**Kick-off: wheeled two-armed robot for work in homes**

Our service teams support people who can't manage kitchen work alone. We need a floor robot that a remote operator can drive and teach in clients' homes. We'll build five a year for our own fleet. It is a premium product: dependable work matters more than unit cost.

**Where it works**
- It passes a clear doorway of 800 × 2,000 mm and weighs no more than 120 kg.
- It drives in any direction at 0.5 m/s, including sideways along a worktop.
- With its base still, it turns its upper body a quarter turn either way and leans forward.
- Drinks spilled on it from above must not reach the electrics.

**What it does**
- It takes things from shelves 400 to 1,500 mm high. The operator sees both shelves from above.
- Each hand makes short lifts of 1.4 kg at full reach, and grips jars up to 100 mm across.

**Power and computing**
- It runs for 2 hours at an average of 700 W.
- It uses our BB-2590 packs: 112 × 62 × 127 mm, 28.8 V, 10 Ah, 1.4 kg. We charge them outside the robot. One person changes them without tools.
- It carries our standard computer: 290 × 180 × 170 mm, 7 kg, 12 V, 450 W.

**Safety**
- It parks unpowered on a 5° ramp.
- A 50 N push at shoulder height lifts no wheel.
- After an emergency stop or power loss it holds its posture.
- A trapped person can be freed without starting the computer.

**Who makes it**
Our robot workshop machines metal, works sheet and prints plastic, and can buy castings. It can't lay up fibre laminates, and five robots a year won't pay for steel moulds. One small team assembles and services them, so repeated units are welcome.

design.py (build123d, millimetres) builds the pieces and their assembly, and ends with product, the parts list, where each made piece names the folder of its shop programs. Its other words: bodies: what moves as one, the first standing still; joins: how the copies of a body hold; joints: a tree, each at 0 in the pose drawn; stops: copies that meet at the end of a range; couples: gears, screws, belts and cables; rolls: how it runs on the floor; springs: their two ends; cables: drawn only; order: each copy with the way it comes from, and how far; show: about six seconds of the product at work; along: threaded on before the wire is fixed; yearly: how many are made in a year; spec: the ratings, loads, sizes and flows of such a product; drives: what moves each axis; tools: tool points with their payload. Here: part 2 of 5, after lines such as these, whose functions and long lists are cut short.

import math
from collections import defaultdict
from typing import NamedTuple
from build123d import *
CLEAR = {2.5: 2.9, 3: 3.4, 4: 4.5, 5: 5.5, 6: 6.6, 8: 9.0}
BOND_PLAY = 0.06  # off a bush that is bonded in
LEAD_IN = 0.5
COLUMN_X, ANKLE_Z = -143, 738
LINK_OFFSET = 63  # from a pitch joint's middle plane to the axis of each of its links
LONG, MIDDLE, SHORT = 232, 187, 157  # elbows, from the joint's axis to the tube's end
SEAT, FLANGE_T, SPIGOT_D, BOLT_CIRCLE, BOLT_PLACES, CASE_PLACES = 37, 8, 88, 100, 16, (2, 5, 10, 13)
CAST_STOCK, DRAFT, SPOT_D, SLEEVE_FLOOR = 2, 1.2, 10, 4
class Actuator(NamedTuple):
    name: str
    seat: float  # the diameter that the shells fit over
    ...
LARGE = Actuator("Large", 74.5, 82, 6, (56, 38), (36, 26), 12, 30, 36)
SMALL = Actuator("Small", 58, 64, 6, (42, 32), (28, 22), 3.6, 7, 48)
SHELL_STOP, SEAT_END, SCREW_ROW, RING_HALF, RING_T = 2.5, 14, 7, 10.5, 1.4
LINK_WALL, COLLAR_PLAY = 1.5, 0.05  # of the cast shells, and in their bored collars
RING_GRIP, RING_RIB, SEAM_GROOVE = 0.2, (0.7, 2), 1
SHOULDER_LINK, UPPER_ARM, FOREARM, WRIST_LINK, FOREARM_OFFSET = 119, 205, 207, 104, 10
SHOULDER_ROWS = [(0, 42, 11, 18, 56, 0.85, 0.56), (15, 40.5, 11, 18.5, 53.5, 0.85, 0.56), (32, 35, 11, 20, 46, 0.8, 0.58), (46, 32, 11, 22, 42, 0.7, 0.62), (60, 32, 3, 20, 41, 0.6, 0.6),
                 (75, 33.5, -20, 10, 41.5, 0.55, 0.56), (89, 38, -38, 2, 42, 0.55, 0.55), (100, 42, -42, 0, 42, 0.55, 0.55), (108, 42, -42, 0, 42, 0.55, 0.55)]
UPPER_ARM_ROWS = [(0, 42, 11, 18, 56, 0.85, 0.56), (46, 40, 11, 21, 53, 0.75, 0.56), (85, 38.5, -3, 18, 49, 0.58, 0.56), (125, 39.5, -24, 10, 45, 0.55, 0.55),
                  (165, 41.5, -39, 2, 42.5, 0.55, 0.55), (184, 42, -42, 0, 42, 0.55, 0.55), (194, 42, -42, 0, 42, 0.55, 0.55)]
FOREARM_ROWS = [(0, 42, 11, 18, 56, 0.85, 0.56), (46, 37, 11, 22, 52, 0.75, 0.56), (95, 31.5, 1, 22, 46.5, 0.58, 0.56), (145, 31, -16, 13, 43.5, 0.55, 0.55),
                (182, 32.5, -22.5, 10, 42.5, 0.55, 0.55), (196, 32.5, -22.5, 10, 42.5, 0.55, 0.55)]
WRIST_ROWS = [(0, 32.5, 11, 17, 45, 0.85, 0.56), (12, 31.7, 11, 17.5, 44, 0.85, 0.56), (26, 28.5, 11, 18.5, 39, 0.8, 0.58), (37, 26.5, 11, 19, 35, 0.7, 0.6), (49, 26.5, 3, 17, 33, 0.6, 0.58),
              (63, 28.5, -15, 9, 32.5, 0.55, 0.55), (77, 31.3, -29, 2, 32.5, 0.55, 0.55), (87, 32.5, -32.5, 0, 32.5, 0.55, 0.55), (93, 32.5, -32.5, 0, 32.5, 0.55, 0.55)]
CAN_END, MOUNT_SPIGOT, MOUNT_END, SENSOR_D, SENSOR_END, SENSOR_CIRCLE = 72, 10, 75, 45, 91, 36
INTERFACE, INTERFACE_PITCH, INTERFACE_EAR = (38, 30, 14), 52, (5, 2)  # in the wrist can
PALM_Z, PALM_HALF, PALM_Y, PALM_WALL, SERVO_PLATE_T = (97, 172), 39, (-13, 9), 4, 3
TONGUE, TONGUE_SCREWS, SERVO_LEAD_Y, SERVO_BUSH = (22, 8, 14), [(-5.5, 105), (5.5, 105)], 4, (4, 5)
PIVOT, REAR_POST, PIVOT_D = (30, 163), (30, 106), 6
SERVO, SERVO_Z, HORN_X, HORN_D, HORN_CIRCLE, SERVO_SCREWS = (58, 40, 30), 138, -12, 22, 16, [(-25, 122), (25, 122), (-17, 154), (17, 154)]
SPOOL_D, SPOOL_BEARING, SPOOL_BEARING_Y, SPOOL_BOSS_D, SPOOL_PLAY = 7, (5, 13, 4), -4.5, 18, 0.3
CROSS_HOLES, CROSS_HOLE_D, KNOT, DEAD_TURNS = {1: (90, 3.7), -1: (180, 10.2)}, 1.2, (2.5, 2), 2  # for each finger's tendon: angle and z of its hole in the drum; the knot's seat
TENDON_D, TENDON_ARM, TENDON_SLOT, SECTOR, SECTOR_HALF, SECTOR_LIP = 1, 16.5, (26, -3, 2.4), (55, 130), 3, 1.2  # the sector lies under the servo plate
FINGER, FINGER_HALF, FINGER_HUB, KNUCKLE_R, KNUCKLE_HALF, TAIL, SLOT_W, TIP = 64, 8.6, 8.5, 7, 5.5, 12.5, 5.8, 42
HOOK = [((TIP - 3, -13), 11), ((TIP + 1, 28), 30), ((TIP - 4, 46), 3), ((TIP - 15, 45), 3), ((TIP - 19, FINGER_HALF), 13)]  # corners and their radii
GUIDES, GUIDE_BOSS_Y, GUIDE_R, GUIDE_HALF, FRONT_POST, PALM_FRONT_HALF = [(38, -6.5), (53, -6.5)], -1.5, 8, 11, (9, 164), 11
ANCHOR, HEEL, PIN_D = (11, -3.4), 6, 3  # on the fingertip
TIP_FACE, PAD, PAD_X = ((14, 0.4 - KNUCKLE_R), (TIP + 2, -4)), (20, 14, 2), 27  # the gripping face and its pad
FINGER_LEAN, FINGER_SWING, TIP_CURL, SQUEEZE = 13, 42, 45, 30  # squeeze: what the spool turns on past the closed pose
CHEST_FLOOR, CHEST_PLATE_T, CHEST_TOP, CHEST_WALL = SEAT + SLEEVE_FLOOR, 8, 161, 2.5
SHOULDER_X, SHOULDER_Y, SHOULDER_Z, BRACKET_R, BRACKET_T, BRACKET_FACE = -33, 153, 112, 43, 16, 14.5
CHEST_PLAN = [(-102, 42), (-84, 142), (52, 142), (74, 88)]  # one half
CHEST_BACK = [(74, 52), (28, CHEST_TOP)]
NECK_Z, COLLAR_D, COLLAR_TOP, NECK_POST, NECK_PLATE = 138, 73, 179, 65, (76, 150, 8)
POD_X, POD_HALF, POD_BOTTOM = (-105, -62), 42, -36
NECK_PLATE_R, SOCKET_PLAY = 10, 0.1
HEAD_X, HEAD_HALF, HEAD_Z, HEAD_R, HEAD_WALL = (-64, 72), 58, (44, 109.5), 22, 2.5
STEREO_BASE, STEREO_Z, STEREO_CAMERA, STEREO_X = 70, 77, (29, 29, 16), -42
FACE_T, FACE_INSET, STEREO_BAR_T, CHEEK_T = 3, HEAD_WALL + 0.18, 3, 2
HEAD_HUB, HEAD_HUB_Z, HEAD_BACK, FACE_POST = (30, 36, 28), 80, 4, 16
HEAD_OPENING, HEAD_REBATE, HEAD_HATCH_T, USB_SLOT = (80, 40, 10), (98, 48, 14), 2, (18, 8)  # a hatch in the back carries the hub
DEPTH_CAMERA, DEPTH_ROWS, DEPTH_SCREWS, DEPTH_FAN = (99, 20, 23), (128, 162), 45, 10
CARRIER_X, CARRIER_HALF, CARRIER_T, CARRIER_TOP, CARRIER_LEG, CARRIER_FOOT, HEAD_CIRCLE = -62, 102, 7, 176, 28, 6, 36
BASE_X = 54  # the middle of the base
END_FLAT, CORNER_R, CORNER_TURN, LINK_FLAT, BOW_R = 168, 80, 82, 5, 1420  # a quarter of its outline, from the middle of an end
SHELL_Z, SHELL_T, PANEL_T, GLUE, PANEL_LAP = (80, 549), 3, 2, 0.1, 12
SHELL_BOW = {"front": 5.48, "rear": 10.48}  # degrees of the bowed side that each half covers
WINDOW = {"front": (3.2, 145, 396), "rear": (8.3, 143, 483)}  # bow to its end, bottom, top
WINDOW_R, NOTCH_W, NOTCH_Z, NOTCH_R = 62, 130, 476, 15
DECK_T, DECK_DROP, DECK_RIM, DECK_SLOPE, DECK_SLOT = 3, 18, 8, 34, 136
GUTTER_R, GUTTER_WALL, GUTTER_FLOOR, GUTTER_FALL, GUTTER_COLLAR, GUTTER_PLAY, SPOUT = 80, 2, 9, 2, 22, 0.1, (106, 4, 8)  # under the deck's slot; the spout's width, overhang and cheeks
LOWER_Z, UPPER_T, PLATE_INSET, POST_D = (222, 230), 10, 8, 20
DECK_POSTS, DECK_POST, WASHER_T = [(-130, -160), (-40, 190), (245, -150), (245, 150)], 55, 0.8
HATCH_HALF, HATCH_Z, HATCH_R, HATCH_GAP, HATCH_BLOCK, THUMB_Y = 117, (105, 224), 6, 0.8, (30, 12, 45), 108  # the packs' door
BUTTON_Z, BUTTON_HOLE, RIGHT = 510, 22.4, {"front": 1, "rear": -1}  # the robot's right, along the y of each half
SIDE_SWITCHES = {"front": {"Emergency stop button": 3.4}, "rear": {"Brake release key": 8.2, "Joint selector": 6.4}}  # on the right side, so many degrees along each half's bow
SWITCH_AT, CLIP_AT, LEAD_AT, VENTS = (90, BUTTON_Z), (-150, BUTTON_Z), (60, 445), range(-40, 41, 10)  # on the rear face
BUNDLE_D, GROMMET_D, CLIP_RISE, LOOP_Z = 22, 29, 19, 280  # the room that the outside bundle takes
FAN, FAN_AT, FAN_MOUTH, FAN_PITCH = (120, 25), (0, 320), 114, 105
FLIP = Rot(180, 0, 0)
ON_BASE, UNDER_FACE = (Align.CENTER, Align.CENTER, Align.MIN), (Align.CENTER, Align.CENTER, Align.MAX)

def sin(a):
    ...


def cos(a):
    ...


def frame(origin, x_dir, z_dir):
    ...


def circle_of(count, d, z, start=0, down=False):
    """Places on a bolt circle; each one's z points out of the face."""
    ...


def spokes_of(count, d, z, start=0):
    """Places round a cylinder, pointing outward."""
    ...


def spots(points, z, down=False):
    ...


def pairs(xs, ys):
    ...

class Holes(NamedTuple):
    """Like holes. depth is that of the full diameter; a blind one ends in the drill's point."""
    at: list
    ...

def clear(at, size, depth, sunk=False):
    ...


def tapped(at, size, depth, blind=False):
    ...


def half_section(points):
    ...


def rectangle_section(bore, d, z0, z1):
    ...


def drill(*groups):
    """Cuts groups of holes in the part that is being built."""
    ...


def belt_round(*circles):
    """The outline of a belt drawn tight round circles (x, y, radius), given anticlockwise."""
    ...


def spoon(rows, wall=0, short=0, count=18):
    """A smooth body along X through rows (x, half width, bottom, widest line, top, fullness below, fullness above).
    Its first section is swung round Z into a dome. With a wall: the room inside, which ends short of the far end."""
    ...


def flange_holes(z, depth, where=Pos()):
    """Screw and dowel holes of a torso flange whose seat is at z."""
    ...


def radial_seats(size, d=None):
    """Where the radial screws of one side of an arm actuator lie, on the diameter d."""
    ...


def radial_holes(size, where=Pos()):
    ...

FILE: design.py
def roll_end(length, offset=0):
    """The frame at a link's roll joint; its z points into the link."""
    return frame((length, 0, offset), (0, 0, 1), (-1, 0, 0))


class Link(NamedTuple):
    rows: list
    bend: Actuator
    roll: Actuator
    length: float
    offset: float = 0


SHOULDER_SHELL, UPPER_ARM_SHELL = Link(SHOULDER_ROWS, LARGE, LARGE, SHOULDER_LINK), Link(UPPER_ARM_ROWS, LARGE, LARGE, UPPER_ARM)
FOREARM_SHELL, WRIST_SHELL = Link(FOREARM_ROWS, LARGE, SMALL, FOREARM, FOREARM_OFFSET), Link(WRIST_ROWS, SMALL, SMALL, WRIST_LINK)
COLLAR_END = SEAT_END + 2


def link_ends(link):
    return (link.bend, Pos()), (link.roll, roll_end(link.length, link.offset))


def link_skin(link, stock=0):
    """The outside of a link, with so much stock on the faces of its two collars."""
    with BuildPart() as skin:
        add(spoon(link.rows))
        for size, where in link_ends(link):
            with Locations(where * Pos(0, 0, SHELL_STOP - stock)):
                Cylinder(size.collar / 2, COLLAR_END - SHELL_STOP + stock, rotation=(0, 0, 15), align=ON_BASE)
    return skin.part


def link_room(link, stock=0):
    """Its hollow, with so much stock a side in the collars' bores. The collar at the roll tapers into the wall."""
    seat, end = link.roll.seat, roll_end(link.length, link.offset)
    with BuildPart() as room:
        add(spoon(link.rows, LINK_WALL))
        taper = half_section([(0, 0), (seat + 12, 0), (seat + 12, SEAT_END + 5), (seat - 3, SEAT_END - 2.5), (0, SEAT_END - 2.5)])
        revolve(end * Rot(0, 0, 15) * taper, Axis(end.position, (1, 0, 0)), mode=Mode.SUBTRACT)
        for size, where in link_ends(link):
            with Locations(where * Pos(0, 0, -COLLAR_END / 2)):
                Cylinder((size.seat + COLLAR_PLAY) / 2 - stock, 1.5 * COLLAR_END, rotation=(0, 0, 15), align=ON_BASE)
    return room.part


def make_arm_shell(link):
    """A link with a dome at its bend and a socket at its roll; a bored collar at each fits an actuator's seat and takes its radial screws."""
    with BuildPart() as shell:
        add(link_skin(link))
        add(link_room(link), mode=Mode.SUBTRACT)
        for size, where in link_ends(link):
            bore = size.seat + COLLAR_PLAY
            with Locations(where * Pos(0, 0, SHELL_STOP - 1)):
                Cone(bore / 2 + LEAD_IN + 1, bore / 2 - 1, LEAD_IN + 2, rotation=(0, 0, 15), align=ON_BASE, mode=Mode.SUBTRACT)
            drill(radial_holes(size, where))
    return shell.part


def make_shoulder_shell():
    return make_arm_shell(SHOULDER_SHELL)


def make_upper_arm_shell():
    return make_arm_shell(UPPER_ARM_SHELL)


def make_forearm_shell():
    return make_arm_shell(FOREARM_SHELL)


def make_wrist_shell():
    return make_arm_shell(WRIST_SHELL)


def make_joint_ring(size):
    """A slit band over a joint's seam and screws. It grips the collar on its +z side and clears the other; its rib lies between the two."""
    grip, free, outside = size.collar - 2 * RING_GRIP, size.collar + 0.8, size.collar + 2 * RING_T
    rib, half = size.collar - 2 * RING_RIB[0], RING_RIB[1]
    with BuildPart() as ring:
        revolve(half_section([(free, -RING_HALF), (outside, -RING_HALF, 0.3), (outside, RING_HALF, 0.3), (grip, RING_HALF), (grip, half), (rib, half), (rib, -half), (free, -half)]), Axis.Z)
        Box(outside, 0.6, 3 * RING_HALF, align=(Align.MIN, Align.CENTER, Align.CENTER), mode=Mode.SUBTRACT)
    return ring.part


def make_large_ring():
    return make_joint_ring(LARGE)


def make_small_ring():
    return make_joint_ring(SMALL)


# ================================================================ wrists and grippers
CAN_BORE = SMALL.seat + SOCKET_PLAY
CAN_RELIEF = (SMALL.collar - 3, SEAT_END, CAN_END + SHELL_STOP - SEAT_END)  # the wall is thin between the two seats
CAN = [(CAN_BORE, SHELL_STOP, 0.3), (SMALL.collar, SHELL_STOP, 0.3), (SMALL.collar, CAN_END, 0.3), (CAN_BORE, CAN_END, 0.3)]
CAN_MOUTH = Pos(0, 0, CAN_END + SHELL_STOP) * FLIP
CAN_HOLES = [radial_holes(SMALL), radial_holes(SMALL, CAN_MOUTH)]


def make_wrist_can():
    """Holds the last actuator's case and the force sensor's interface."""
    with BuildPart() as can:
        revolve(half_section(CAN), Axis.Z)
        revolve(rectangle_section(0, *CAN_RELIEF), Axis.Z, mode=Mode.SUBTRACT)
        drill(*CAN_HOLES)
    return can.part


PLUG_FLOOR = SHELL_STOP + 2
PLUG = [(0, SHELL_STOP + CAN_END - MOUNT_END), (SMALL.collar, SHELL_STOP + CAN_END - MOUNT_END, LEAD_IN), (SMALL.collar, SHELL_STOP), (SMALL.seat, SHELL_STOP),
        (SMALL.seat, SHELL_STOP + MOUNT_SPIGOT, LEAD_IN), (46, SHELL_STOP + MOUNT_SPIGOT, LEAD_IN), (46, PLUG_FLOOR), (0, PLUG_FLOOR)]
PLUG_RIM = tapped(radial_seats(SMALL, SMALL.seat), 3, 6)
PLUG_TOP = SHELL_STOP + MOUNT_SPIGOT
SENSOR_MOUNT_HOLES = [PLUG_RIM, clear(circle_of(3, SENSOR_CIRCLE, PLUG_FLOOR), 3, 5), Holes([Pos(0, 0, PLUG_FLOOR)], 9, 5), tapped(circle_of(2, INTERFACE_PITCH, PLUG_TOP), 2.5, 4, True)]
INTERFACE_SCREWS = circle_of(2, INTERFACE_PITCH, PLUG_TOP + INTERFACE_EAR[1])


def make_sensor_mount():
    with BuildPart() as mount:
        revolve(half_section(PLUG), Axis.Z)
        drill(*SENSOR_MOUNT_HOLES)
    return mount.part


def make_wrist_interface():
    """Feeds the gripper's servo and reads the force sensor."""
    with BuildPart() as unit:
        with BuildSketch(Plane.XY.offset(PLUG_TOP)):
            RectangleRounded(*INTERFACE[:2], 2)
        extrude(amount=INTERFACE[2])
        with BuildSketch(Plane.XY.offset(PLUG_TOP)):
            SlotCenterToCenter(INTERFACE_PITCH, INTERFACE_EAR[0])
        extrude(amount=INTERFACE_EAR[1])
        drill(clear(INTERFACE_SCREWS, 2.5, INTERFACE_EAR[1]))
    return unit.part


SENSOR_HOLES = [tapped(circle_of(3, SENSOR_CIRCLE, MOUNT_END, -90, True), 3, 6, True), tapped(circle_of(3, SENSOR_CIRCLE, SENSOR_END, 90), 3, 6, True)]


def make_force_sensor():
    middle = (MOUNT_END + SENSOR_END) / 2
    with BuildPart() as sensor:
        revolve(half_section([(9, MOUNT_END), (SENSOR_D, MOUNT_END), (SENSOR_D, middle - 0.5), (SENSOR_D - 2, middle), (SENSOR_D, middle + 0.5), (SENSOR_D, SENSOR_END), (9, SENSOR_END)]), Axis.Z)
        drill(*SENSOR_HOLES)
    return sensor.part


def on_palm(points, y, down=False):
    """Places at (x, z) on a face of the gripper that looks toward the servo, or away from it."""
    return [Pos(x, y, z) * Rot(90 if down else -90, 0, 0) for x, z in points]


PALM_FLOOR = PALM_Y[0] + PALM_WALL
ADAPTER_HOLES = [clear(circle_of(3, SENSOR_CIRCLE, PALM_Z[0], 90), 3, PALM_Z[0] - SENSOR_END, True), Holes([Pos(0, SERVO_LEAD_Y, PALM_Z[0])], SERVO_BUSH[1], PALM_Z[0] - SENSOR_END),
                 tapped(on_palm(TONGUE_SCREWS, PALM_FLOOR, True), 4, TONGUE[1])]


def tongue_plan():
    with BuildSketch() as plan:
        with Locations((0, PALM_FLOOR + TONGUE[1] / 2)):
            RectangleRounded(*TONGUE[:2], 1.5)
    return plan.sketch


def make_tool_adapter():
    """A disc on the sensor, with a tongue that a gripper or another tool is screwed to."""
    with BuildPart() as adapter:
        revolve(rectangle_section(0, SENSOR_D, SENSOR_END, PALM_Z[0]), Axis.Z)
        extrude(Pos(0, 0, PALM_Z[0]) * tongue_plan(), TONGUE[2])
        drill(*ADAPTER_HOLES)
    return adapter.part


SLEEVE_POSTS, REAR_POSTS = [(side * x, z) for x, z in (PIVOT, FRONT_POST) for side in (1, -1)], pairs((REAR_POST[0], -REAR_POST[0]), REAR_POST[1:])
SPOOL_BOSS = on_palm([(HORN_X, SERVO_Z)], SPOOL_BEARING_Y)[0]


def make_gripper_frame():
    middle, length = sum(PALM_Z) / 2, PALM_Z[1] - PALM_Z[0]
    with BuildPart() as palm:
        with BuildSketch(Plane.XZ.offset(-PALM_Y[0])):
            with Locations((0, middle)):
                RectangleRounded(2 * PALM_HALF, length, 6)
        extrude(amount=PALM_Y[0] - PALM_Y[1])
        with BuildSketch(Plane.XZ.offset(-PALM_FLOOR)):
            with Locations((0, middle)):
                RectangleRounded(2 * PALM_HALF - 4, length - 2 * PALM_WALL, 4)
            with Locations(*[(side * REAR_POST[0], REAR_POST[1] - 4) for side in (1, -1)]):
                RectangleRounded(18, 18, 4, mode=Mode.SUBTRACT)
            with Locations(*[(side * (PALM_FRONT_HALF + 19), PIVOT[1] + 6) for side in (1, -1)]):  # windows for the fingers
                Rectangle(38, 56)
            with Locations((0, PALM_Z[0])):  # way in for the adapter's tongue
                Rectangle(TONGUE[0] + 0.4, 12)
        extrude(amount=-30, mode=Mode.SUBTRACT)
        _, d, width = SPOOL_BEARING
        with Locations(SPOOL_BOSS):  # seat of the spool's bearing
            Cylinder(SPOOL_BOSS_D / 2, SPOOL_BEARING_Y - PALM_FLOOR, align=UNDER_FACE)
            for bore, depth in ((d + 2 * GLUE, width), (d - 2.5, width + 1)):
                Cylinder(bore / 2, depth, align=UNDER_FACE, mode=Mode.SUBTRACT)
        drill(clear(on_palm(TONGUE_SCREWS, PALM_Y[0], True), 4, PALM_WALL), Holes(on_palm(SLEEVE_POSTS, PALM_FLOOR), 4, PALM_WALL), Holes(on_palm(REAR_POSTS, PALM_Y[1]), 4, 7, True))
    return palm.part


SERVO_LEAD_Z, PLATE_BUSH = PALM_Z[0] + 15, (5, 7)
SERVO_PLATE = Pos(0, PALM_Y[1] + SERVO_PLATE_T, 0) * Rot(90, 0, 0)  # the plate's x, y are the gripper's x, z


def make_servo_plate():
    with BuildPart() as plate:
        with BuildSketch():
            with Locations((0, sum(PALM_Z) / 2)):
                RectangleRounded(2 * PALM_HALF - 4, PALM_Z[1] - PALM_Z[0] - 3, 5)
            with Locations((HORN_X, SERVO_Z)):
                Circle(HORN_D / 2 + 1, mode=Mode.SUBTRACT)
            with Locations(*SLEEVE_POSTS, *REAR_POSTS, *SERVO_SCREWS):
                Circle(CLEAR[3] / 2, mode=Mode.SUBTRACT)
            with Locations((0, SERVO_LEAD_Z)):
                Circle(PLATE_BUSH[1] / 2, mode=Mode.SUBTRACT)
        extrude(amount=SERVO_PLATE_T)
    return plate.part


SERVO_FOOT = PALM_Y[1] + SERVO_PLATE_T
SERVO_HOLES = tapped(on_palm(SERVO_SCREWS, SERVO_FOOT, True), 3, 6, True)
HORN = Pos(HORN_X, PALM_Y[1] - 1, SERVO_Z) * Rot(90, 0, 0)  # z points from the horn's face into the palm
HORN_HOLES = tapped(circle_of(4, HORN_CIRCLE, 0, 45), 2.5, 3.5)


def make_servo_case():
    with BuildPart() as servo:
        with BuildSketch(Plane.XZ.offset(-SERVO_FOOT)):
            with Locations((0, SERVO_Z)):
                RectangleRounded(*SERVO[:2], 4)
        extrude(amount=-SERVO[2])
        chamfer(servo.edges().group_by(Axis.Y)[-1], 2)
        with Locations(*on_palm([(HORN_X, SERVO_Z)], SERVO_FOOT + SERVO[2])):
            Cylinder(6, 1.5, align=ON_BASE)
        with Locations(*on_palm(pairs((6 - SERVO[0] / 2, SERVO[0] / 2 - 6), (SERVO_Z - 14, SERVO_Z + 14)), SERVO_FOOT + SERVO[2])):  # the case's own screws
            Cylinder(2.4, 2, align=UNDER_FACE, mode=Mode.SUBTRACT)
            Cylinder(1.9, 2, align=UNDER_FACE)
        with Locations(*on_palm([(HORN_X, SERVO_Z)], SERVO_FOOT)):
            Cylinder(4.05, 8.1, align=ON_BASE, mode=Mode.SUBTRACT)
        drill(SERVO_HOLES)
    return servo.part


def make_servo_horn():
    with BuildPart() as horn:
        revolve(half_section([(0, 0), (HORN_D, 0), (HORN_D, -3.9), (8, -3.9), (8, -12), (0, -12)]), Axis.Z)
        drill(HORN_HOLES._replace(depth=4))
    return horn.part


DRUM_END, STUB_D = PALM_Y[1] - 1 - SPOOL_BEARING_Y - SPOOL_PLAY, SPOOL_BEARING[0] - 0.01
SPOOL_LENGTH = DRUM_END + SPOOL_PLAY + SPOOL_BEARING[2]
SPOOL = [(0, 0), (HORN_D, 0, 0.3), (HORN_D, 2, 0.3), (SPOOL_D, 2), (SPOOL_D, DRUM_END), (STUB_D, DRUM_END), (STUB_D, SPOOL_LENGTH, 0.3), (0, SPOOL_LENGTH)]
SPOOL_HOLES = [clear(circle_of(4, HORN_CIRCLE, 2, 45), 2.5, 2), Holes([spokes_of(1, SPOOL_D, z, mouth + 180)[0] for mouth, z in CROSS_HOLES.values()], KNOT[0], KNOT[1] - 0.3),
               Holes([spokes_of(1, SPOOL_D, z, mouth)[0] for mouth, z in CROSS_HOLES.values()], CROSS_HOLE_D, SPOOL_D - KNOT[1], sink=1.6)]


def make_spool():
    """Its stub runs in a bearing close under the tendons. Each tendon passes a cross hole of its own, with an eased mouth,
    and ends in a stopper knot, melted at its tip, that sits in the counterbore behind it"""
    with BuildPart() as spool:
        revolve(half_section(SPOOL), Axis.Z)
        drill(*SPOOL_HOLES)
    return spool.part


SPRING_WIRE, SPRING_COIL, SPRING_W = 0.9, 6.4, 5.4
SLOT_FLOOR, SPRING_LEG_Z = SPRING_COIL / 2, (SPRING_W - SPRING_WIRE) / 2 - 0.1

GUIDE_PINS = Holes(spots(GUIDES, GUIDE_HALF), PIN_D + 0.1, 2 * GUIDE_HALF)  # the pins are bonded in


def make_finger():
    """First link, along +X from its pivot; +Y is its back. The tendon lies in the sector's groove, and runs behind two steel pins."""
    shoulder, root, rib = FINGER - KNUCKLE_R - 0.05, 2 * TENDON_ARM - TENDON_D, GUIDE_R - GUIDE_BOSS_Y
    rim = [(root + 2 * SECTOR_LIP, SECTOR_HALF), (root + 2 * SECTOR_LIP, 1.3), (root, 0.6)]
    with BuildPart() as finger:
        with Locations((GUIDES[0][0], GUIDE_BOSS_Y, 0)):  # boss for the first pin
            Cylinder(GUIDE_R, 2 * GUIDE_HALF)
        chamfer(finger.edges().filter_by(GeomType.CIRCLE), 2)
        extrude(belt_round((0, 0, FINGER_HUB), (FINGER, 0, KNUCKLE_R - 0.4)), FINGER_HALF, both=True)
        with Locations((GUIDES[0][0], 0, 0)):  # rib for the second
            Box(shoulder - GUIDES[0][0], rib - 0.1, 2 * FINGER_HALF, align=(Align.MIN, Align.MAX, Align.CENTER))
        with Locations(*[(shoulder, 0, side * (KNUCKLE_HALF + 5)) for side in (1, -1)]):
            Box(20, 20, 10, align=(Align.MIN, Align.CENTER, Align.CENTER), mode=Mode.SUBTRACT)
        revolve(Rot(0, 0, -SECTOR[1]) * half_section([(FINGER_HUB, SECTOR_HALF), *rim, *[(d, -z) for d, z in rim[::-1]], (FINGER_HUB, -SECTOR_HALF)]), Axis.Z, SECTOR[1] - SECTOR[0])
        extrude(belt_round((0, 0, 6), (-TAIL, 0, 3.5)), 2.5, both=True)  # tail, with a peg each way for the opening spring
        with Locations((-TAIL, 0, 0)):
            Cylinder(1.5, 2 * FINGER_HALF)
        with Locations((FINGER - 20, SLOT_FLOOR, 0)):  # slot for the knuckle's spring
            Box(30, 14, SLOT_W, align=(Align.MIN, Align.MAX, Align.CENTER), mode=Mode.SUBTRACT)
        with Locations((FINGER - 3.5, 0, 0)):
            Box(12, 20, SLOT_W, align=(Align.MIN, Align.CENTER, Align.CENTER), mode=Mode.SUBTRACT)
        with Locations(TENDON_SLOT[:2]):
            Box(20, 14, TENDON_SLOT[2], align=(Align.MIN, Align.MAX, Align.CENTER), mode=Mode.SUBTRACT)
        Cylinder(PIVOT_D / 2 + 0.15, 2 * FINGER_HALF, mode=Mode.SUBTRACT)
        with Locations((FINGER, 0, 0)):
            Cylinder(PIN_D / 2 + 0.15, 2 * FINGER_HALF, mode=Mode.SUBTRACT)
        drill(GUIDE_PINS)
    return finger.part


TIP_PINS = Holes(spots([(0, 0), ANCHOR], 2 * FINGER_HALF), PIN_D + 0.1, 4 * FINGER_HALF)  # the pins are bonded in

def make_fingertip(hand=1):
    """Second link, along +X from the knuckle. Its end rises toward the servo's side into a hook for handles.
    Its cheeks meet the finger's shoulder with their backs when it is straight, and with their heels when it is curled."""
    heel = [tuple(Vector(-KNUCKLE_R, -along).rotate(Axis.Z, TIP_CURL))[:2] for along in (0, HEEL)]
    with BuildPart() as tip:
        with BuildSketch(Plane.XZ) as side:
            Polygon((-KNUCKLE_R, FINGER_HALF), (-KNUCKLE_R, -FINGER_HALF), (KNUCKLE_R, -FINGER_HALF), *[corner for corner, _ in HOOK], align=None)
            for corner, r in HOOK:
                fillet(side.vertices().sort_by_distance(corner)[0], r)
        extrude(amount=10, both=True)
        with BuildSketch():
            Circle(KNUCKLE_R - 0.4)
            Polygon((-KNUCKLE_R, 2), (0, 0), *heel, (HEEL, TIP_FACE[0][1]), *TIP_FACE, (TIP + 2, 2), (14, KNUCKLE_R), (-KNUCKLE_R, KNUCKLE_R), align=None)
        extrude(amount=60, both=True, mode=Mode.INTERSECT)
        with Locations((KNUCKLE_R + 0.3, 0, 0)):
            Box(30, 30, 2 * KNUCKLE_HALF + 0.6, align=(Align.MAX, Align.CENTER, Align.CENTER), mode=Mode.SUBTRACT)
        with Locations((0, SLOT_FLOOR, 0)):
            Box(17, 12, SLOT_W, align=(Align.MIN, Align.MAX, Align.CENTER), mode=Mode.SUBTRACT)
        drill(TIP_PINS)
        if hand < 0:
            mirror(about=Plane.XY, mode=Mode.REPLACE)
    return tip.part


def make_fingertip_a():
    return make_fingertip(1)


def make_fingertip_b():
    return make_fingertip(-1)


def make_finger_pad():
    return make_block(*PAD)


def pad_seat():
    start, end = map(Vector, TIP_FACE)
    along = end - start
    return frame(start + along * ((PAD_X - start.X) / along.X), along, (along.Y, -along.X, 0))


def make_knuckle_spring():
    """Torsion spring; its legs lie on the floors of the two slots."""
    with BuildPart() as spring:
        revolve(rectangle_section(SPRING_COIL - 2 * SPRING_WIRE, SPRING_COIL, -SPRING_W / 2, SPRING_W / 2), Axis.Z)
        with Locations(*[Pos(0, SLOT_FLOOR - SPRING_WIRE / 2 - 0.01, side * SPRING_LEG_Z) * Rot(0, side * 90, 0) for side in (1, -1)]):
            Cylinder(SPRING_WIRE / 2, 15, align=ON_BASE)
    return spring.part


PEG_X = PIVOT[0] + TAIL * sin(FINGER_LEAN)


def make_opening_spring():
    """Tension spring with an eye at each end, hooked between the fingers' tails."""
    with BuildPart() as spring:
        Cylinder(2.5, 2 * PEG_X - 12, rotation=(0, 90, 0))
        Cylinder(2, 2 * PEG_X - 14, rotation=(0, 90, 0), mode=Mode.SUBTRACT)
        with BuildSketch():
            with Locations((PEG_X - 4.5, 0), (4.5 - PEG_X, 0)):
                Rectangle(5, 0.6)
            with Locations((PEG_X - 0.2, 0), (0.2 - PEG_X, 0)):
                Circle(2.3)
                Circle(1.7, mode=Mode.SUBTRACT)
        extrude(amount=0.3, both=True)
    return spring.part


# ================================================================ chest
PLATE_TOP = CHEST_FLOOR + CHEST_PLATE_T


def chest_plan(inset=0):
    with BuildSketch() as plan:
        Polygon(*CHEST_PLAN[::-1], *[(x, -y) for x, y in CHEST_PLAN], align=None)
        fillet(plan.vertices(), 12)
        if inset:
            offset(amount=-inset)
    return plan.sketch


def chest_body(inset=0):
    (x0, z0), (x1, z1) = CHEST_BACK
    with BuildPart() as chest:
        with BuildSketch(Plane.XZ) as side:
            Polygon((-140, 0), (x0 + 10, 0), (x0 + 10, z0 - 10 * (z1 - z0) / (x0 - x1)), (x1, z1), (-140, z1), align=None)
            fillet(side.vertices().sort_by_distance((x1, z1))[0], 40)
            if inset:
                offset(amount=-inset)
        extrude(amount=SHOULDER_Y, both=True)
        extrude(Pos(0, 0, CHEST_FLOOR - inset) * chest_plan(inset), 200, dir=(0, 0, 1), mode=Mode.INTERSECT)
        roof = [f for f in chest.faces() if f.normal_at().Z > 0.1]
        brow = [e for f in roof for e in f.edges() if sum(e in other.edges() for other in roof) == 1]
        fillet(brow, 6 - inset)
    return chest.part


CHEST_BOSSES = {"front": pairs((-80,), (-56, 56)), "back": pairs((54,), (-56, 56))}
POD_SCREWS = pairs((-72,), (-32, 32))
NECK_POSTS = pairs((SHOULDER_X - 28, SHOULDER_X + 28), (-66, 66))
BRACKET_SCREWS = pairs((SHOULDER_X - 32, SHOULDER_X, SHOULDER_X + 32), (BRACKET_FACE + BRACKET_T / 2 - SHOULDER_Y, SHOULDER_Y - BRACKET_FACE - BRACKET_T / 2))
LEAD_HOLE, HUB_AT, HEAD_LEAD_X = (30, 88), (24, -88), 15
SPLITTER, SPLITTER_X = (12, 48, 12), 61
SPLITTER_SCREWS = pairs((SPLITTER_X,), (-20, 20))
CHEST_PLATE_HOLES = [*flange_holes(CHEST_FLOOR, CHEST_PLATE_T), clear(spots(BRACKET_SCREWS, CHEST_FLOOR, True), 5, CHEST_PLATE_T), tapped(spots(NECK_POSTS, CHEST_FLOOR, True), 5, CHEST_PLATE_T),
                     clear(spots(CHEST_BOSSES["front"] + CHEST_BOSSES["back"] + POD_SCREWS, CHEST_FLOOR, True), 3, CHEST_PLATE_T),
                     tapped(spots(pairs(HUB_AT[:1], (HUB_AT[1] - 24, HUB_AT[1] + 24)), CHEST_FLOOR, True), 4, CHEST_PLATE_T), tapped(spots(SPLITTER_SCREWS, CHEST_FLOOR, True), 3, CHEST_PLATE_T)]


def make_chest_plate():
    with BuildPart() as plate:
        with BuildSketch(Plane.XY.offset(CHEST_FLOOR)):
            add(chest_plan(CHEST_WALL + 0.6))
            Circle(SPIGOT_D / 2 + 0.2, mode=Mode.SUBTRACT)
            with Locations(LEAD_HOLE):
                Circle(GROMMET_D / 2, mode=Mode.SUBTRACT)
            with Locations((POD_X[0] + 24, 0)):
                Circle(6, mode=Mode.SUBTRACT)
            with Locations(*pairs((SHOULDER_X - 4,), (-96, 96))):
                RectangleRounded(66, 36, 10, mode=Mode.SUBTRACT)
        extrude(amount=CHEST_PLATE_T)
        drill(*CHEST_PLATE_HOLES)
    return plate.part


BRACKET_DROP = SHOULDER_Z - PLATE_TOP
BRACKET_HOLES = [radial_holes(LARGE), tapped([Pos(x - SHOULDER_X, -BRACKET_DROP, BRACKET_FACE + BRACKET_T / 2) * Rot(90, 0, 0) for x, y in BRACKET_SCREWS if y > 0], 5, 11, True)]


def socket_section(size):
    bore = size.seat + SOCKET_PLAY
    return half_section([(0, SHELL_STOP), (bore + 2 * LEAD_IN, SHELL_STOP), (bore, SHELL_STOP + LEAD_IN), (bore, 40), (0, 40)])


def bracket_outline():
    with BuildSketch() as outline:
        Circle(BRACKET_R)
        Rectangle(2 * BRACKET_R, BRACKET_DROP, align=(Align.CENTER, Align.MAX))
    return outline.sketch


def make_shoulder_bracket():
    """Socket for an arm's first actuator; z runs inward from the joint's seam, and y is up."""
    with BuildPart() as bracket:
        extrude(Pos(0, 0, BRACKET_FACE) * bracket_outline(), BRACKET_T)
        revolve(rectangle_section(0, LARGE.collar, SHELL_STOP, BRACKET_FACE), Axis.Z)
        revolve(socket_section(LARGE), Axis.Z, mode=Mode.SUBTRACT)
        drill(*BRACKET_HOLES)
    return bracket.part


NECK_FOOT = NECK_Z - PLATE_TOP - NECK_POST
NECK_HOLES = [radial_holes(SMALL), clear(spots([(x - SHOULDER_X, y) for x, y in NECK_POSTS], NECK_FOOT - NECK_PLATE[2], True), 5, NECK_PLATE[2])]


def make_neck_socket():
    """z runs down from the pan joint's seam."""
    with BuildPart() as socket:
        with BuildSketch(Plane.XY.offset(NECK_FOOT)):
            RectangleRounded(*NECK_PLATE[:2], NECK_PLATE_R)
        extrude(amount=-NECK_PLATE[2])
        revolve(rectangle_section(0, SMALL.collar, SHELL_STOP, NECK_FOOT), Axis.Z)
        revolve(socket_section(SMALL), Axis.Z, mode=Mode.SUBTRACT)
        drill(*NECK_HOLES)
    return socket.part


def make_chest_cover(half):
    """The two halves part through the axes of neck and shoulders. A bead of silicone fills the seam between them, and the gap round each shoulder's socket."""
    with BuildPart() as cover:
        add(chest_body())
        with Locations((SHOULDER_X, 0, CHEST_TOP - 5)):
            Cylinder(COLLAR_D / 2, COLLAR_TOP - CHEST_TOP + 5, align=ON_BASE)
        fillet(cover.edges().group_by(Axis.Z)[-1], 1.5)
        add(chest_body(CHEST_WALL), mode=Mode.SUBTRACT)
        with Locations((SHOULDER_X, 0, CHEST_TOP - 10)):
            Cylinder(COLLAR_D / 2 - CHEST_WALL, 40, align=ON_BASE, mode=Mode.SUBTRACT)
        with Locations((SHOULDER_X, 0, SHOULDER_Z)):
            Cylinder(LARGE.collar / 2 + 0.5, 2 * SHOULDER_Y, rotation=(90, 0, 0), mode=Mode.SUBTRACT)
        with Locations((HEAD_LEAD_X, 0, CHEST_TOP - 15)):
            Cylinder(10.5, 30, align=ON_BASE, mode=Mode.SUBTRACT)
        outward = -1 if half == "front" else 1
        with BuildSketch(Plane.XY.offset(PLATE_TOP)):  # feet on the chest plate
            with Locations(*[(x + outward * 14, y) for x, y in CHEST_BOSSES[half]]):
                Rectangle(38, 10)
            add(chest_plan(1), mode=Mode.INTERSECT)
        extrude(amount=7)
        drill(Holes(spots(CHEST_BOSSES[half], PLATE_TOP, True), 4, 7))
        split(bisect_by=Plane.YZ.offset(SHOULDER_X + outward * 0.2), keep=Keep.TOP if outward > 0 else Keep.BOTTOM)
    return cover.part


def make_chest_front():
    return make_chest_cover("front")


def make_chest_back():
    return make_chest_cover("back")


NECK_LOOPS = [(6, -4, 3, 0), (6, 0, -4, 5), (3.5, 5, 4, 20), (3.5, 6, -2, 25)]  # leads from head to chest: diameter, place in the hole in the chest's roof, and slack
CHEST_PLUG_Z = (CHEST_TOP - 12, CHEST_TOP + 1)


def make_chest_plug():
    """Fills the hole in the chest's roof round the leads. A knife slits it from its rim to each of them."""
    z0, z1 = CHEST_PLUG_Z
    with BuildPart() as plug:
        with Locations((0, 0, z0)):
            Cylinder(10.5 - BOND_PLAY / 2, z1 - z0, align=ON_BASE)
        drill(*[Holes([Pos(x, y, z1)], d + 0.2, z1 - z0) for d, x, y, _ in NECK_LOOPS])
    return plug.part


def make_neck_skirt():
    """A disc of sheet rubber round the neck's shell, with a strip round its edge that hangs outside the chest's collar.
    Its slit lets it go on last, and is closed with silicone. It lies in the frame of the shell"""
    top, end = COLLAR_TOP - NECK_Z, roll_end(WRIST_LINK)
    with BuildPart() as skirt:
        section = half_section([(0, top + 2), (COLLAR_D + 2, top + 2), (COLLAR_D + 2, top - 8), (COLLAR_D + 6, top - 8), (COLLAR_D + 6, top + 4), (0, top + 4)])
        revolve(end * section, Axis(end.position, (1, 0, 0)))
        add(spoon([(x, half + GLUE, z0 - GLUE, mid, z1 + GLUE, *full) for x, half, z0, mid, z1, *full in WRIST_ROWS]), mode=Mode.SUBTRACT)
        with Locations((WRIST_LINK - top + 2, 0, 0)):
            Box(20, 0.4, COLLAR_D, align=(Align.CENTER, Align.CENTER, Align.MIN), mode=Mode.SUBTRACT)
    return skirt.part


SPEAKER = (20, 52, 52)


def make_chest_pod():
    """Hangs in front of the waist, with the speaker and microphone."""
    middle, depth = sum(POD_X) / 2, POD_X[1] - POD_X[0]
    with BuildPart() as pod:
        with BuildSketch(Plane.XY.offset(CHEST_FLOOR)):
            with Locations((middle, 0)):
                RectangleRounded(depth, 2 * POD_HALF, 9)
        extrude(amount=POD_BOTTOM - CHEST_FLOOR)
        fillet(pod.edges().group_by(Axis.Z)[0], 6)
        with BuildSketch(Plane.XY.offset(CHEST_FLOOR)):
            with Locations((middle, 0)):
                RectangleRounded(depth - 2 * CHEST_WALL, 2 * POD_HALF - 2 * CHEST_WALL, 6.5)
            with Locations(*[(x + 3, y * 1.1) for x, y in POD_SCREWS]):
                RectangleRounded(15, 15, 4, mode=Mode.SUBTRACT)
        extrude(amount=POD_BOTTOM + 4 - CHEST_FLOOR, mode=Mode.SUBTRACT)
        drill(Holes(spots(POD_SCREWS, CHEST_FLOOR), 4, 7, True))
        with Locations(*[(POD_X[0], 0, z) for z in range(-12, 13, 6)]):  # sound slots
            Box(8, 36, 2, mode=Mode.SUBTRACT)
    return pod.part


def make_unit(length, width, height, ear=12):
    """A bought box with a screw ear at each end."""
    with BuildPart() as unit:
        with BuildSketch():
            RectangleRounded(length, width, 3)
        extrude(amount=height)
        chamfer(unit.edges().group_by(Axis.Z)[-1], 1)
        with BuildSketch():
            RectangleRounded(length + 2 * ear, min(width, 40) - 8, 3)
        extrude(amount=2)
        drill(clear(unit_ears(length), 4, 2))
    return unit.part


def unit_ears(length):
    return spots(pairs((-length / 2 - 6, length / 2 + 6), (0,)), 2)


def make_block(length, width, height, r=3):
    with BuildPart() as block:
        with BuildSketch():
            RectangleRounded(length, width, r)
        extrude(amount=height)
    return block.part


def make_splitter():
    with BuildPart() as splitter:
        add(Pos(SPLITTER_X, 0, PLATE_TOP) * make_block(*SPLITTER, 2))
        with Locations(*spots(SPLITTER_SCREWS, PLATE_TOP + 3)):
            Box(SPLITTER[0], 8, SPLITTER[2], align=ON_BASE, mode=Mode.SUBTRACT)
        drill(clear(spots(SPLITTER_SCREWS, PLATE_TOP + 3), 3, 3))
    return splitter.part


# ================================================================ head
HEAD_PLUG_TOP = HEAD_Z[1] - HEAD_WALL
HEAD_PLUG = [(0, WRIST_LINK - HEAD_PLUG_TOP), (SMALL.collar, WRIST_LINK - HEAD_PLUG_TOP, LEAD_IN), *PLUG[2:]]
HEAD_PLUG_HOLES = [PLUG_RIM, tapped(circle_of(4, HEAD_CIRCLE, PLUG_FLOOR, 45), 4, PLUG_FLOOR + HEAD_PLUG_TOP - WRIST_LINK)]


def make_head_plug():
    with BuildPart() as plug:
        revolve(half_section(HEAD_PLUG), Axis.Z)
        drill(*HEAD_PLUG_HOLES)
    return plug.part


def facing(x, points):
    """Places at (y, z) on a face of the head that looks forward."""
    return [Pos(x, y, z) * Rot(0, -90, 0) for y, z in points]


def head_section(x, inset=0):
    with BuildSketch(Plane.YZ.offset(x)) as section:
        with Locations((0, sum(HEAD_Z) / 2)):
            RectangleRounded(2 * (HEAD_HALF - inset), HEAD_Z[1] - HEAD_Z[0] - 2 * inset, HEAD_R - inset)
    return section.sketch


STEREO_BAR_SCREWS = pairs((-32, 32), (STEREO_Z - 22, STEREO_Z + 22))
LENSES = pairs((-STEREO_BASE / 2, STEREO_BASE / 2), (STEREO_Z,))
STEREO_SCREWS = [(y + k * 11, z + k * 11) for y, z in LENSES for k in (1, -1)]
HEAD_LEADS, DEPTH_LEADS = (50, 0), pairs((-12,), (-38, 38))
HEAD_HATCH = frame((HEAD_X[1] - HEAD_HATCH_T, 0, sum(HEAD_Z) / 2), (0, 1, 0), (1, 0, 0))  # on the rebate's floor; x and y are the head's y and z
HATCH_SCREWS = pairs([k * (HEAD_OPENING[0] + HEAD_REBATE[0]) / 4 for k in (1, -1)], (0,))
HUB_SCREWS = pairs((-12, 12), (HEAD_HUB_Z - sum(HEAD_Z) / 2,))
HEAD_HUB_HOLES = tapped(spots(HUB_SCREWS, 0), 3, 6, True)


def make_head_shell():
    with BuildPart() as shell:
        extrude(head_section(HEAD_X[0]), HEAD_X[1] - HEAD_X[0])
        fillet(shell.edges().group_by(Axis.X)[-1], 6)
        extrude(head_section(HEAD_X[0], HEAD_WALL), HEAD_X[1] - HEAD_X[0] - HEAD_BACK, mode=Mode.SUBTRACT)
        with Locations(HEAD_HATCH):  # bosses for the hatch's screws
            Box(2 * HEAD_HALF - 4, 10, 7, align=UNDER_FACE)
        for outline, depth in ((HEAD_OPENING, -8), (HEAD_REBATE, HEAD_HATCH_T)):
            with BuildSketch(Plane(HEAD_HATCH)):
                RectangleRounded(*outline)
            extrude(amount=depth, mode=Mode.SUBTRACT)
        drill(Holes([HEAD_HATCH * p for p in spots(HATCH_SCREWS, 0)], 4, 7))
        with BuildSketch(Plane.YZ.offset(STEREO_X)):  # ledges for the stereo bar
            with Locations(*[(y, z + math.copysign(4, z - STEREO_Z)) for y, z in STEREO_BAR_SCREWS]):
                Rectangle(10, 17)
            add(Plane.YZ.offset(STEREO_X).to_local_coords(head_section(STEREO_X, 1)), mode=Mode.INTERSECT)
        extrude(amount=7)
        drill(Holes(facing(STEREO_X, STEREO_BAR_SCREWS), 4, 7), clear(circle_of(4, HEAD_CIRCLE, HEAD_Z[1], 45), 4, HEAD_WALL))
        with Locations((0, 0, HEAD_Z[0] - 1)):
            Cylinder(SMALL.collar / 2 + 4, 12, align=ON_BASE, mode=Mode.SUBTRACT)
        with Locations((*HEAD_LEADS, HEAD_Z[0] - 1)):
            Cylinder(11, 8, align=ON_BASE, mode=Mode.SUBTRACT)
        with BuildSketch(Plane.XY.offset(HEAD_Z[1] - 8)):  # each passes a USB plug beside a lead
            with Locations(*DEPTH_LEADS):
                RectangleRounded(*USB_SLOT, 3)
        extrude(amount=10, mode=Mode.SUBTRACT)
    return shell.part


ROOF_LANE = 3  # from the middle of a slot in the head's roof to each of its two leads


def make_roof_plug():
    """Fills a slot in the head's roof round its two leads. A knife slits it from its rim to each of them."""
    with BuildPart() as plug:
        with BuildSketch(Plane.XY.offset(HEAD_Z[1] - 4)):
            RectangleRounded(USB_SLOT[0] - BOND_PLAY, USB_SLOT[1] - BOND_PLAY, 3 - BOND_PLAY / 2)
            with Locations((-ROOF_LANE, 0), (ROOF_LANE, 0)):
                Circle(1.85, mode=Mode.SUBTRACT)
        extrude(amount=5)
    return plug.part


def make_head_hatch():
    length, width, r = HEAD_REBATE
    with BuildPart() as hatch:
        with BuildSketch():
            RectangleRounded(length - 0.8, width - 0.8, r - 0.4)
            with Locations(*HATCH_SCREWS, *HUB_SCREWS):
                Circle(CLEAR[3] / 2, mode=Mode.SUBTRACT)
        extrude(amount=HEAD_HATCH_T)
    return hatch.part


def make_head_hub():
    height, width, depth = HEAD_HUB
    with BuildPart() as hub:
        with BuildSketch():
            with Locations((0, HUB_SCREWS[0][1])):
                RectangleRounded(width, height, 3)
        extrude(amount=-depth)
        drill(HEAD_HUB_HOLES)
    return hub.part


FACE_FRAME = frame((HEAD_X[0] + 3, 0, 0), (0, -1, 0), (-1, 0, 0))  # x, y of the flat pieces in the face are the head's -y, z


def make_head_face():
    with BuildPart() as face:
        with BuildSketch():
            with Locations((0, sum(HEAD_Z) / 2)):
                RectangleRounded(2 * (HEAD_HALF - FACE_INSET), HEAD_Z[1] - HEAD_Z[0] - 2 * FACE_INSET, HEAD_R - FACE_INSET)
            with Locations(*LENSES):
                Circle(11.5, mode=Mode.SUBTRACT)
            with Locations(*STEREO_BAR_SCREWS):
                Circle(CLEAR[3] / 2, mode=Mode.SUBTRACT)
        extrude(amount=FACE_T)
    return face.part


def make_stereo_bar():
    with BuildPart() as bar:
        with BuildSketch():
            with Locations((0, STEREO_Z)):
                RectangleRounded(104, 55, 18)
            with Locations(*LENSES):
                Circle(11.5, mode=Mode.SUBTRACT)
            with Locations(*STEREO_BAR_SCREWS, *[(-y, z) for y, z in STEREO_SCREWS]):
                Circle(CLEAR[3] / 2, mode=Mode.SUBTRACT)
        extrude(amount=STEREO_BAR_T)
    return bar.part


STEREO_HOLES = tapped(spots([(11, -11), (-11, 11)], 0), 3, 6, True)


def make_stereo_camera():
    with BuildPart() as camera:
        with BuildSketch():
            RectangleRounded(*STEREO_CAMERA[:2], 3)
        extrude(amount=-STEREO_CAMERA[2])
        with BuildSketch(Plane.XZ):
            with BuildLine():
                Polyline((0, 25), (0, 0), (8, 0), (8, 12), (11, 14), (11, 22), (9.5, 22))
                RadiusArc((9.5, 22), (0, 25), -17)
            make_face()
        revolve(axis=Axis.Z)
        drill(STEREO_HOLES)
    return camera.part


def wing(side):
    """The front face of one wing of the carrier; z looks out of it and y is up."""
    return Pos(CARRIER_X, 0, 0) * Rot(0, 0, -side * DEPTH_FAN) * frame((0, side * (DEPTH_CAMERA[0] / 2 + 2), 0), (0, -1, 0), (-1, 0, 0))


WING_END = CARRIER_X + CARRIER_HALF * sin(DEPTH_FAN) / cos(DEPTH_FAN)
CHEEK_SCREWS = [(WING_END + 10, HEAD_Z[1] + 9), (WING_END + 10, CARRIER_TOP - 16), (WING_END + CARRIER_LEG - 5, HEAD_Z[1] + 9), (WING_END + CARRIER_LEG - 5, CARRIER_TOP - 7)]
DEPTH_SEATS = [wing(side) * p for side in (1, -1) for p in spots(pairs((-DEPTH_SCREWS / 2, DEPTH_SCREWS / 2), DEPTH_ROWS), -CARRIER_T, True)]
DEPTH_PLUGS = [wing(side) * p for side in (1, -1) for p in spots(pairs((0,), DEPTH_ROWS), 0)]
CARRIER_HOLES = [clear(circle_of(4, HEAD_CIRCLE, HEAD_Z[1] + CARRIER_FOOT, 45), 4, CARRIER_FOOT), clear([p * Pos(0, 0, -CARRIER_T) * FLIP for p in DEPTH_SEATS], 3, CARRIER_T), Holes(DEPTH_PLUGS, 14, CARRIER_T),
                 tapped([Pos(x, side * CARRIER_HALF, z) * Rot(-90 * side, 0, 0) for side in (1, -1) for x, z in CHEEK_SCREWS], 3, CARRIER_T + 2)]


def carrier_wall():
    back, end = CARRIER_X + CARRIER_T / cos(DEPTH_FAN), WING_END + CARRIER_LEG
    half = [(WING_END, CARRIER_HALF), (end, CARRIER_HALF), (end, CARRIER_HALF - CARRIER_T), (back + (CARRIER_HALF - CARRIER_T) * sin(DEPTH_FAN) / cos(DEPTH_FAN), CARRIER_HALF - CARRIER_T)]
    with BuildSketch() as wall:
        Polygon((CARRIER_X, 0), *[(x, -y) for x, y in half], (back, 0), *half[::-1], align=None)
        fillet([v for v in wall.vertices() if abs(v.Y) < CARRIER_HALF - 1 and back - 0.1 < v.X < end - 1], 8.5)
    return wall.sketch


def carrier_foot():
    with BuildSketch() as foot:
        add(carrier_wall())
        with Locations((CARRIER_X + 7.5, 0)):
            RectangleRounded(12.5 - CARRIER_X, 48, 2, align=(Align.MIN, Align.CENTER))
        with Locations((CARRIER_X + 5, 0)):
            Rectangle(8, 48, align=(Align.MIN, Align.CENTER))
        fillet([v for v in foot.vertices() if abs(abs(v.Y) - 24) < 0.01 and v.X < CARRIER_X + 14], 8.5)
    return foot.sketch


def make_camera_carrier():
    with BuildPart() as carrier:
        extrude(Pos(0, 0, HEAD_Z[1]) * carrier_foot(), CARRIER_FOOT, dir=(0, 0, 1))
        extrude(Pos(0, 0, HEAD_Z[1]) * carrier_wall(), CARRIER_TOP - HEAD_Z[1], dir=(0, 0, 1))
        drill(*CARRIER_HOLES)
    return carrier.part


def make_cheek_plate():
    x = WING_END - 3
    with BuildPart() as cheek:
        with BuildSketch() as outline:
            Polygon((x, HEAD_Z[1] + 1), (x + 36, HEAD_Z[1] + 1), (x + 43, HEAD_Z[1] + 34), (x + 31, CARRIER_TOP), (x, CARRIER_TOP - 6), align=None)
            fillet(outline.vertices(), 3)
            with Locations(*CHEEK_SCREWS):
                Circle(CLEAR[3] / 2, mode=Mode.SUBTRACT)
        extrude(amount=CHEEK_T)
    return cheek.part


DEPTH_HOLES = tapped(spots(pairs((-DEPTH_SCREWS / 2, DEPTH_SCREWS / 2), (0,)), 0, True), 3, 4, True)  # the camera takes 3 mm of screw


def make_depth_camera():
    with BuildPart() as camera:
        with BuildSketch():
            RectangleRounded(*DEPTH_CAMERA[:2], 7)
        extrude(amount=DEPTH_CAMERA[2] - 1.5)
        drill(DEPTH_HOLES)
    return camera.part


def make_depth_glass():
    with BuildPart() as glass:
        with BuildSketch(Plane.XY.offset(DEPTH_CAMERA[2] - 1.5)):
            RectangleRounded(DEPTH_CAMERA[0] - 1, DEPTH_CAMERA[1] - 1, 6.5)
        extrude(amount=1.5)
        with Locations(*spots(pairs((-35, -20, 0, 35), (0,)), DEPTH_CAMERA[2])):
            Cylinder(4, 1, mode=Mode.SUBTRACT)
    return glass.part


# ================================================================ base shell and deck
BOW_TURN = 90 - CORNER_TURN
BASE_HALF = CORNER_R * (1 - cos(CORNER_TURN)) + LINK_FLAT * sin(CORNER_TURN) + BOW_R * sin(BOW_TURN)
CORNER = Vector(CORNER_R - BASE_HALF, -END_FLAT)
BOW_CENTRE = CORNER + Vector(sin(CORNER_TURN), -cos(CORNER_TURN)) * LINK_FLAT + Vector(cos(CORNER_TURN), sin(CORNER_TURN)) * (BOW_R - CORNER_R)


def on_bow(turn, inset=0):
    return BOW_CENTRE - Vector(cos(CORNER_TURN + turn), sin(CORNER_TURN + turn)) * (BOW_R - inset)


def end_line(bow, inset):
    """The base's outline round its -x end, from so many degrees along one bowed side to the same on the other."""
    corner = [CORNER - Vector(cos(a), sin(a)) * (CORNER_R - inset) for a in (0, CORNER_TURN / 2, CORNER_TURN)]
    side = [Edge.make_three_point_arc(*corner), Edge.make_line(corner[2], on_bow(0, inset)), Edge.make_three_point_arc(*[on_bow(a, inset) for a in (0, bow / 2, bow)])]
    return [Edge.make_line(corner[0], (corner[0].X, END_FLAT)), *side, *[edge.mirror(Plane.XZ) for edge in side]]


def wall_plan(bow, inset, thick):
    a, b = on_bow(bow, inset), on_bow(bow, inset + thick)
    return Face(Wire([*end_line(bow, inset), *end_line(bow, inset + thick), *[Edge.make_line((a.X, k * a.Y), (b.X, k * b.Y)) for k in (1, -1)]]))


def base_plan(inset):
    half = end_line(BOW_TURN, inset)
    return Face(Wire([*half, *[edge.mirror(Plane.YZ) for edge in half]]))


def end_face(y, z):
    return Pos(-BASE_HALF, y, z) * Rot(0, 90, 0)


def side_face(half, turn):
    """A switch's place on the right side of a half, so many degrees along its bow; z points inward."""
    at, k = on_bow(turn), RIGHT[half]
    return Pos(at.X, -k * at.Y, BUTTON_Z) * Rot(0, 0, -k * (CORNER_TURN + turn)) * Rot(0, 90, 0)


def hatch_outline(gap=0):
    with BuildSketch() as outline:
        with Locations((0, sum(HATCH_Z) / 2)):
            RectangleRounded(2 * (HATCH_HALF - gap), HATCH_Z[1] - HATCH_Z[0] - 2 * gap, HATCH_R - gap)
    return outline.sketch


def end_openings(half):
    with BuildSketch() as openings:
        if half == "front":  # notch in front of the column
            with Locations((LINK_OFFSET, NOTCH_Z)):
                RectangleRounded(NOTCH_W, 120, NOTCH_R, align=(Align.CENTER, Align.MIN))
        else:
            with Locations(SWITCH_AT):
                Circle(BUTTON_HOLE / 2)
            with Locations(CLIP_AT):
                Circle(CLEAR[4] / 2)
            with Locations(*[(y, BUTTON_Z + 4) for y in VENTS]):
                SlotOverall(26, 4, rotation=90)
            add(hatch_outline())
    return openings.sketch


def make_base_shell(half):
    """One half, bent hot from sheet, with a window for its black panel."""
    bow, z0, z1 = WINDOW[half]
    start = bow - math.degrees(WINDOW_R / BOW_R)
    with BuildPart() as shell:
        extrude(Pos(0, 0, SHELL_Z[0]) * wall_plan(SHELL_BOW[half], 0, SHELL_T), SHELL_Z[1] - SHELL_Z[0], dir=(0, 0, 1))
        extrude(Pos(0, 0, z0) * wall_plan(start, -2, SHELL_T + 4), z1 - z0, dir=(0, 0, 1), mode=Mode.SUBTRACT)
        mid, turn = on_bow((start + bow) / 2), CORNER_TURN + (start + bow) / 2
        for k in (1, -1):
            with BuildSketch(Plane((mid.X, k * mid.Y, (z0 + z1) / 2), x_dir=(sin(turn), -k * cos(turn), 0), z_dir=(cos(turn), k * sin(turn), 0))) as end:
                with Locations((-1, 0)):
                    Rectangle(WINDOW_R + 2, z1 - z0)
                fillet(end.vertices().group_by(Axis.X)[-1], WINDOW_R)
            extrude(amount=10, both=True, mode=Mode.SUBTRACT)
        with BuildSketch(Plane.YZ.offset(-BASE_HALF)):
            add(end_openings(half))
        extrude(amount=SHELL_T, mode=Mode.SUBTRACT)
        with Locations(*[side_face(half, turn) for turn in SIDE_SWITCHES[half].values()]):
            Cylinder(BUTTON_HOLE / 2, 4 * SHELL_T, mode=Mode.SUBTRACT)
    return shell.part


def make_front_shell():
    return make_base_shell("front")


def make_rear_shell():
    return make_base_shell("rear")


def panel_bow(half):
    return WINDOW[half][0] + math.degrees(PANEL_LAP / BOW_R)


FAN_SCREWS = pairs((-FAN_PITCH / 2, FAN_PITCH / 2), (-FAN_PITCH / 2, FAN_PITCH / 2))


def panel_openings():
    """In the rear panel: for the packs' door, the outside bundle and the fan."""
    with BuildSketch() as openings:
        add(hatch_outline())
        with Locations(LEAD_AT):
            Circle(GROMMET_D / 2)
        with Locations(FAN_AT):
            Circle(FAN_MOUTH / 2)
            with Locations(*FAN_SCREWS):
                Circle(2.5)
    return openings.sketch


def make_panel(half):
    _, z0, z1 = WINDOW[half]
    with BuildPart() as panel:
        extrude(Pos(0, 0, z0 - PANEL_LAP) * wall_plan(panel_bow(half), SHELL_T + GLUE, PANEL_T), z1 - z0 + 2 * PANEL_LAP, dir=(0, 0, 1))
        if half == "rear":
            with BuildSketch(Plane.YZ.offset(-BASE_HALF)):
                add(panel_openings())
            extrude(amount=10, mode=Mode.SUBTRACT)
    return panel.part


def make_front_panel():
    return make_panel("front")


def make_rear_panel():
    return make_panel("rear")


def make_grommet(panel):
    with BuildPart() as grommet:
        revolve(half_section([(BUNDLE_D, -3), (GROMMET_D + 6, -3, 1), (GROMMET_D + 6, 0), (GROMMET_D, 0), (GROMMET_D, panel), (GROMMET_D + 2.5, panel), (GROMMET_D + 2.5, panel + 3, 1), (BUNDLE_D, panel + 3)]), Axis.Z)
    return grommet.part


def make_bundle_clip():
    """A cushioned P-clip, from its screw on the face z = 0; its band and cushion are one piece"""
    r = BUNDLE_D / 2
    with BuildPart() as clip:
        with BuildSketch(Plane.XZ):
            with Locations((-CLIP_RISE, 0)):
                Rectangle(CLIP_RISE + 7, 2, align=(Align.MIN, Align.MIN))
            with Locations((-CLIP_RISE, r + 2)):
                Circle(r + 2)
                Circle(r, mode=Mode.SUBTRACT)
        extrude(amount=6.5, both=True)
        drill(clear([Pos(0, 0, 2)], 4, 2))
    return clip.part


LUG_SCREW = Pos(18, 0, 5)


def make_shell_lug():
    """Bonded inside a shell, and screwed to a chassis plate"""
    with BuildPart() as lug:
        with BuildSketch(Plane.XZ) as profile:
            Polygon((0, 0), (26, 0), (26, 5), (5, 5), (5, 20), (0, 20), align=None)
            fillet(profile.vertices().sort_by_distance((5, 5))[0], 4)
        extrude(amount=11, both=True)
        drill(Holes([LUG_SCREW], 5.5, 5))
    return lug.part


UPPER_Z = (ANKLE_Z - MIDDLE - 2 * SEAT - SLEEVE_FLOOR - UPPER_T, ANKLE_Z - MIDDLE - 2 * SEAT - SLEEVE_FLOOR)
HALVES = {"front": Pos(BASE_X, 0, 0), "rear": Pos(BASE_X, 0, 0) * Rot(0, 0, 180)}


def lug_places(half, upper):
    turn = SHELL_BOW[half] - 0.7
    at, level = on_bow(turn, SHELL_T + 2 * GLUE), Pos(0, 0, UPPER_Z[1]) if upper else Pos(0, 0, LOWER_Z[0]) * FLIP
    sides = [Pos(at.X, k * at.Y, 0) * Rot(0, 0, k * (CORNER_TURN + turn)) for k in (1, -1)]
    end = Pos(SHELL_T + GLUE - BASE_HALF + (half == "rear") * (PANEL_T + GLUE), -70 if half == "front" else 0, 0)
    return [HALVES[half] * p * level for p in sides + [end] * upper]


def dish(drop=0):
    """The hollow of the deck's upper face, or of its lower one."""
    inset, top = SHELL_T + 0.5 + DECK_RIM - drop / 4, SHELL_Z[1] - drop
    with BuildPart() as hollow:
        loft([Pos(0, 0, top) * base_plan(inset), Pos(0, 0, top - DECK_DROP) * base_plan(inset + DECK_SLOPE)], ruled=True)
    return hollow.part


DECK_HOLES = clear(spots([(x - BASE_X, y) for x, y in DECK_POSTS], SHELL_Z[1] - DECK_DROP), 4, DECK_T)


def deck_slot():
    with BuildSketch() as slot:
        with Locations((COLUMN_X - BASE_X + DECK_SLOT / 2, LINK_OFFSET)):
            SlotOverall(1.6 * DECK_SLOT, DECK_SLOT, align=(Align.MAX, Align.CENTER))
    return slot.sketch


def deck_plan():
    with BuildSketch() as plan:
        add(base_plan(SHELL_T + 0.5))
        add(deck_slot(), mode=Mode.SUBTRACT)
    return plan.sketch


def make_deck():
    with BuildPart() as deck:
        extrude(Pos(0, 0, SHELL_Z[1]) * base_plan(0), DECK_T, dir=(0, 0, -1))
        add(dish(DECK_T))
        add(dish(), mode=Mode.SUBTRACT)
        extrude(Pos(0, 0, SHELL_Z[1] + 1) * deck_plan(), 2 * DECK_DROP, dir=(0, 0, -1), mode=Mode.INTERSECT)
        drill(DECK_HOLES)
    return deck.part


GUTTER_FRONT = BASE_X - BASE_HALF - COLUMN_X  # the shell's front face, from the column


def gutter_plan(inset=0):
    with BuildSketch() as plan:
        with Locations((GUTTER_R - inset, 0)):
            SlotOverall(4 * GUTTER_R, 2 * (GUTTER_R - inset), align=(Align.MAX, Align.CENTER))
        split(bisect_by=Plane.YZ.offset(GUTTER_FRONT + SHELL_T + 0.5 + inset))
    return plan.sketch
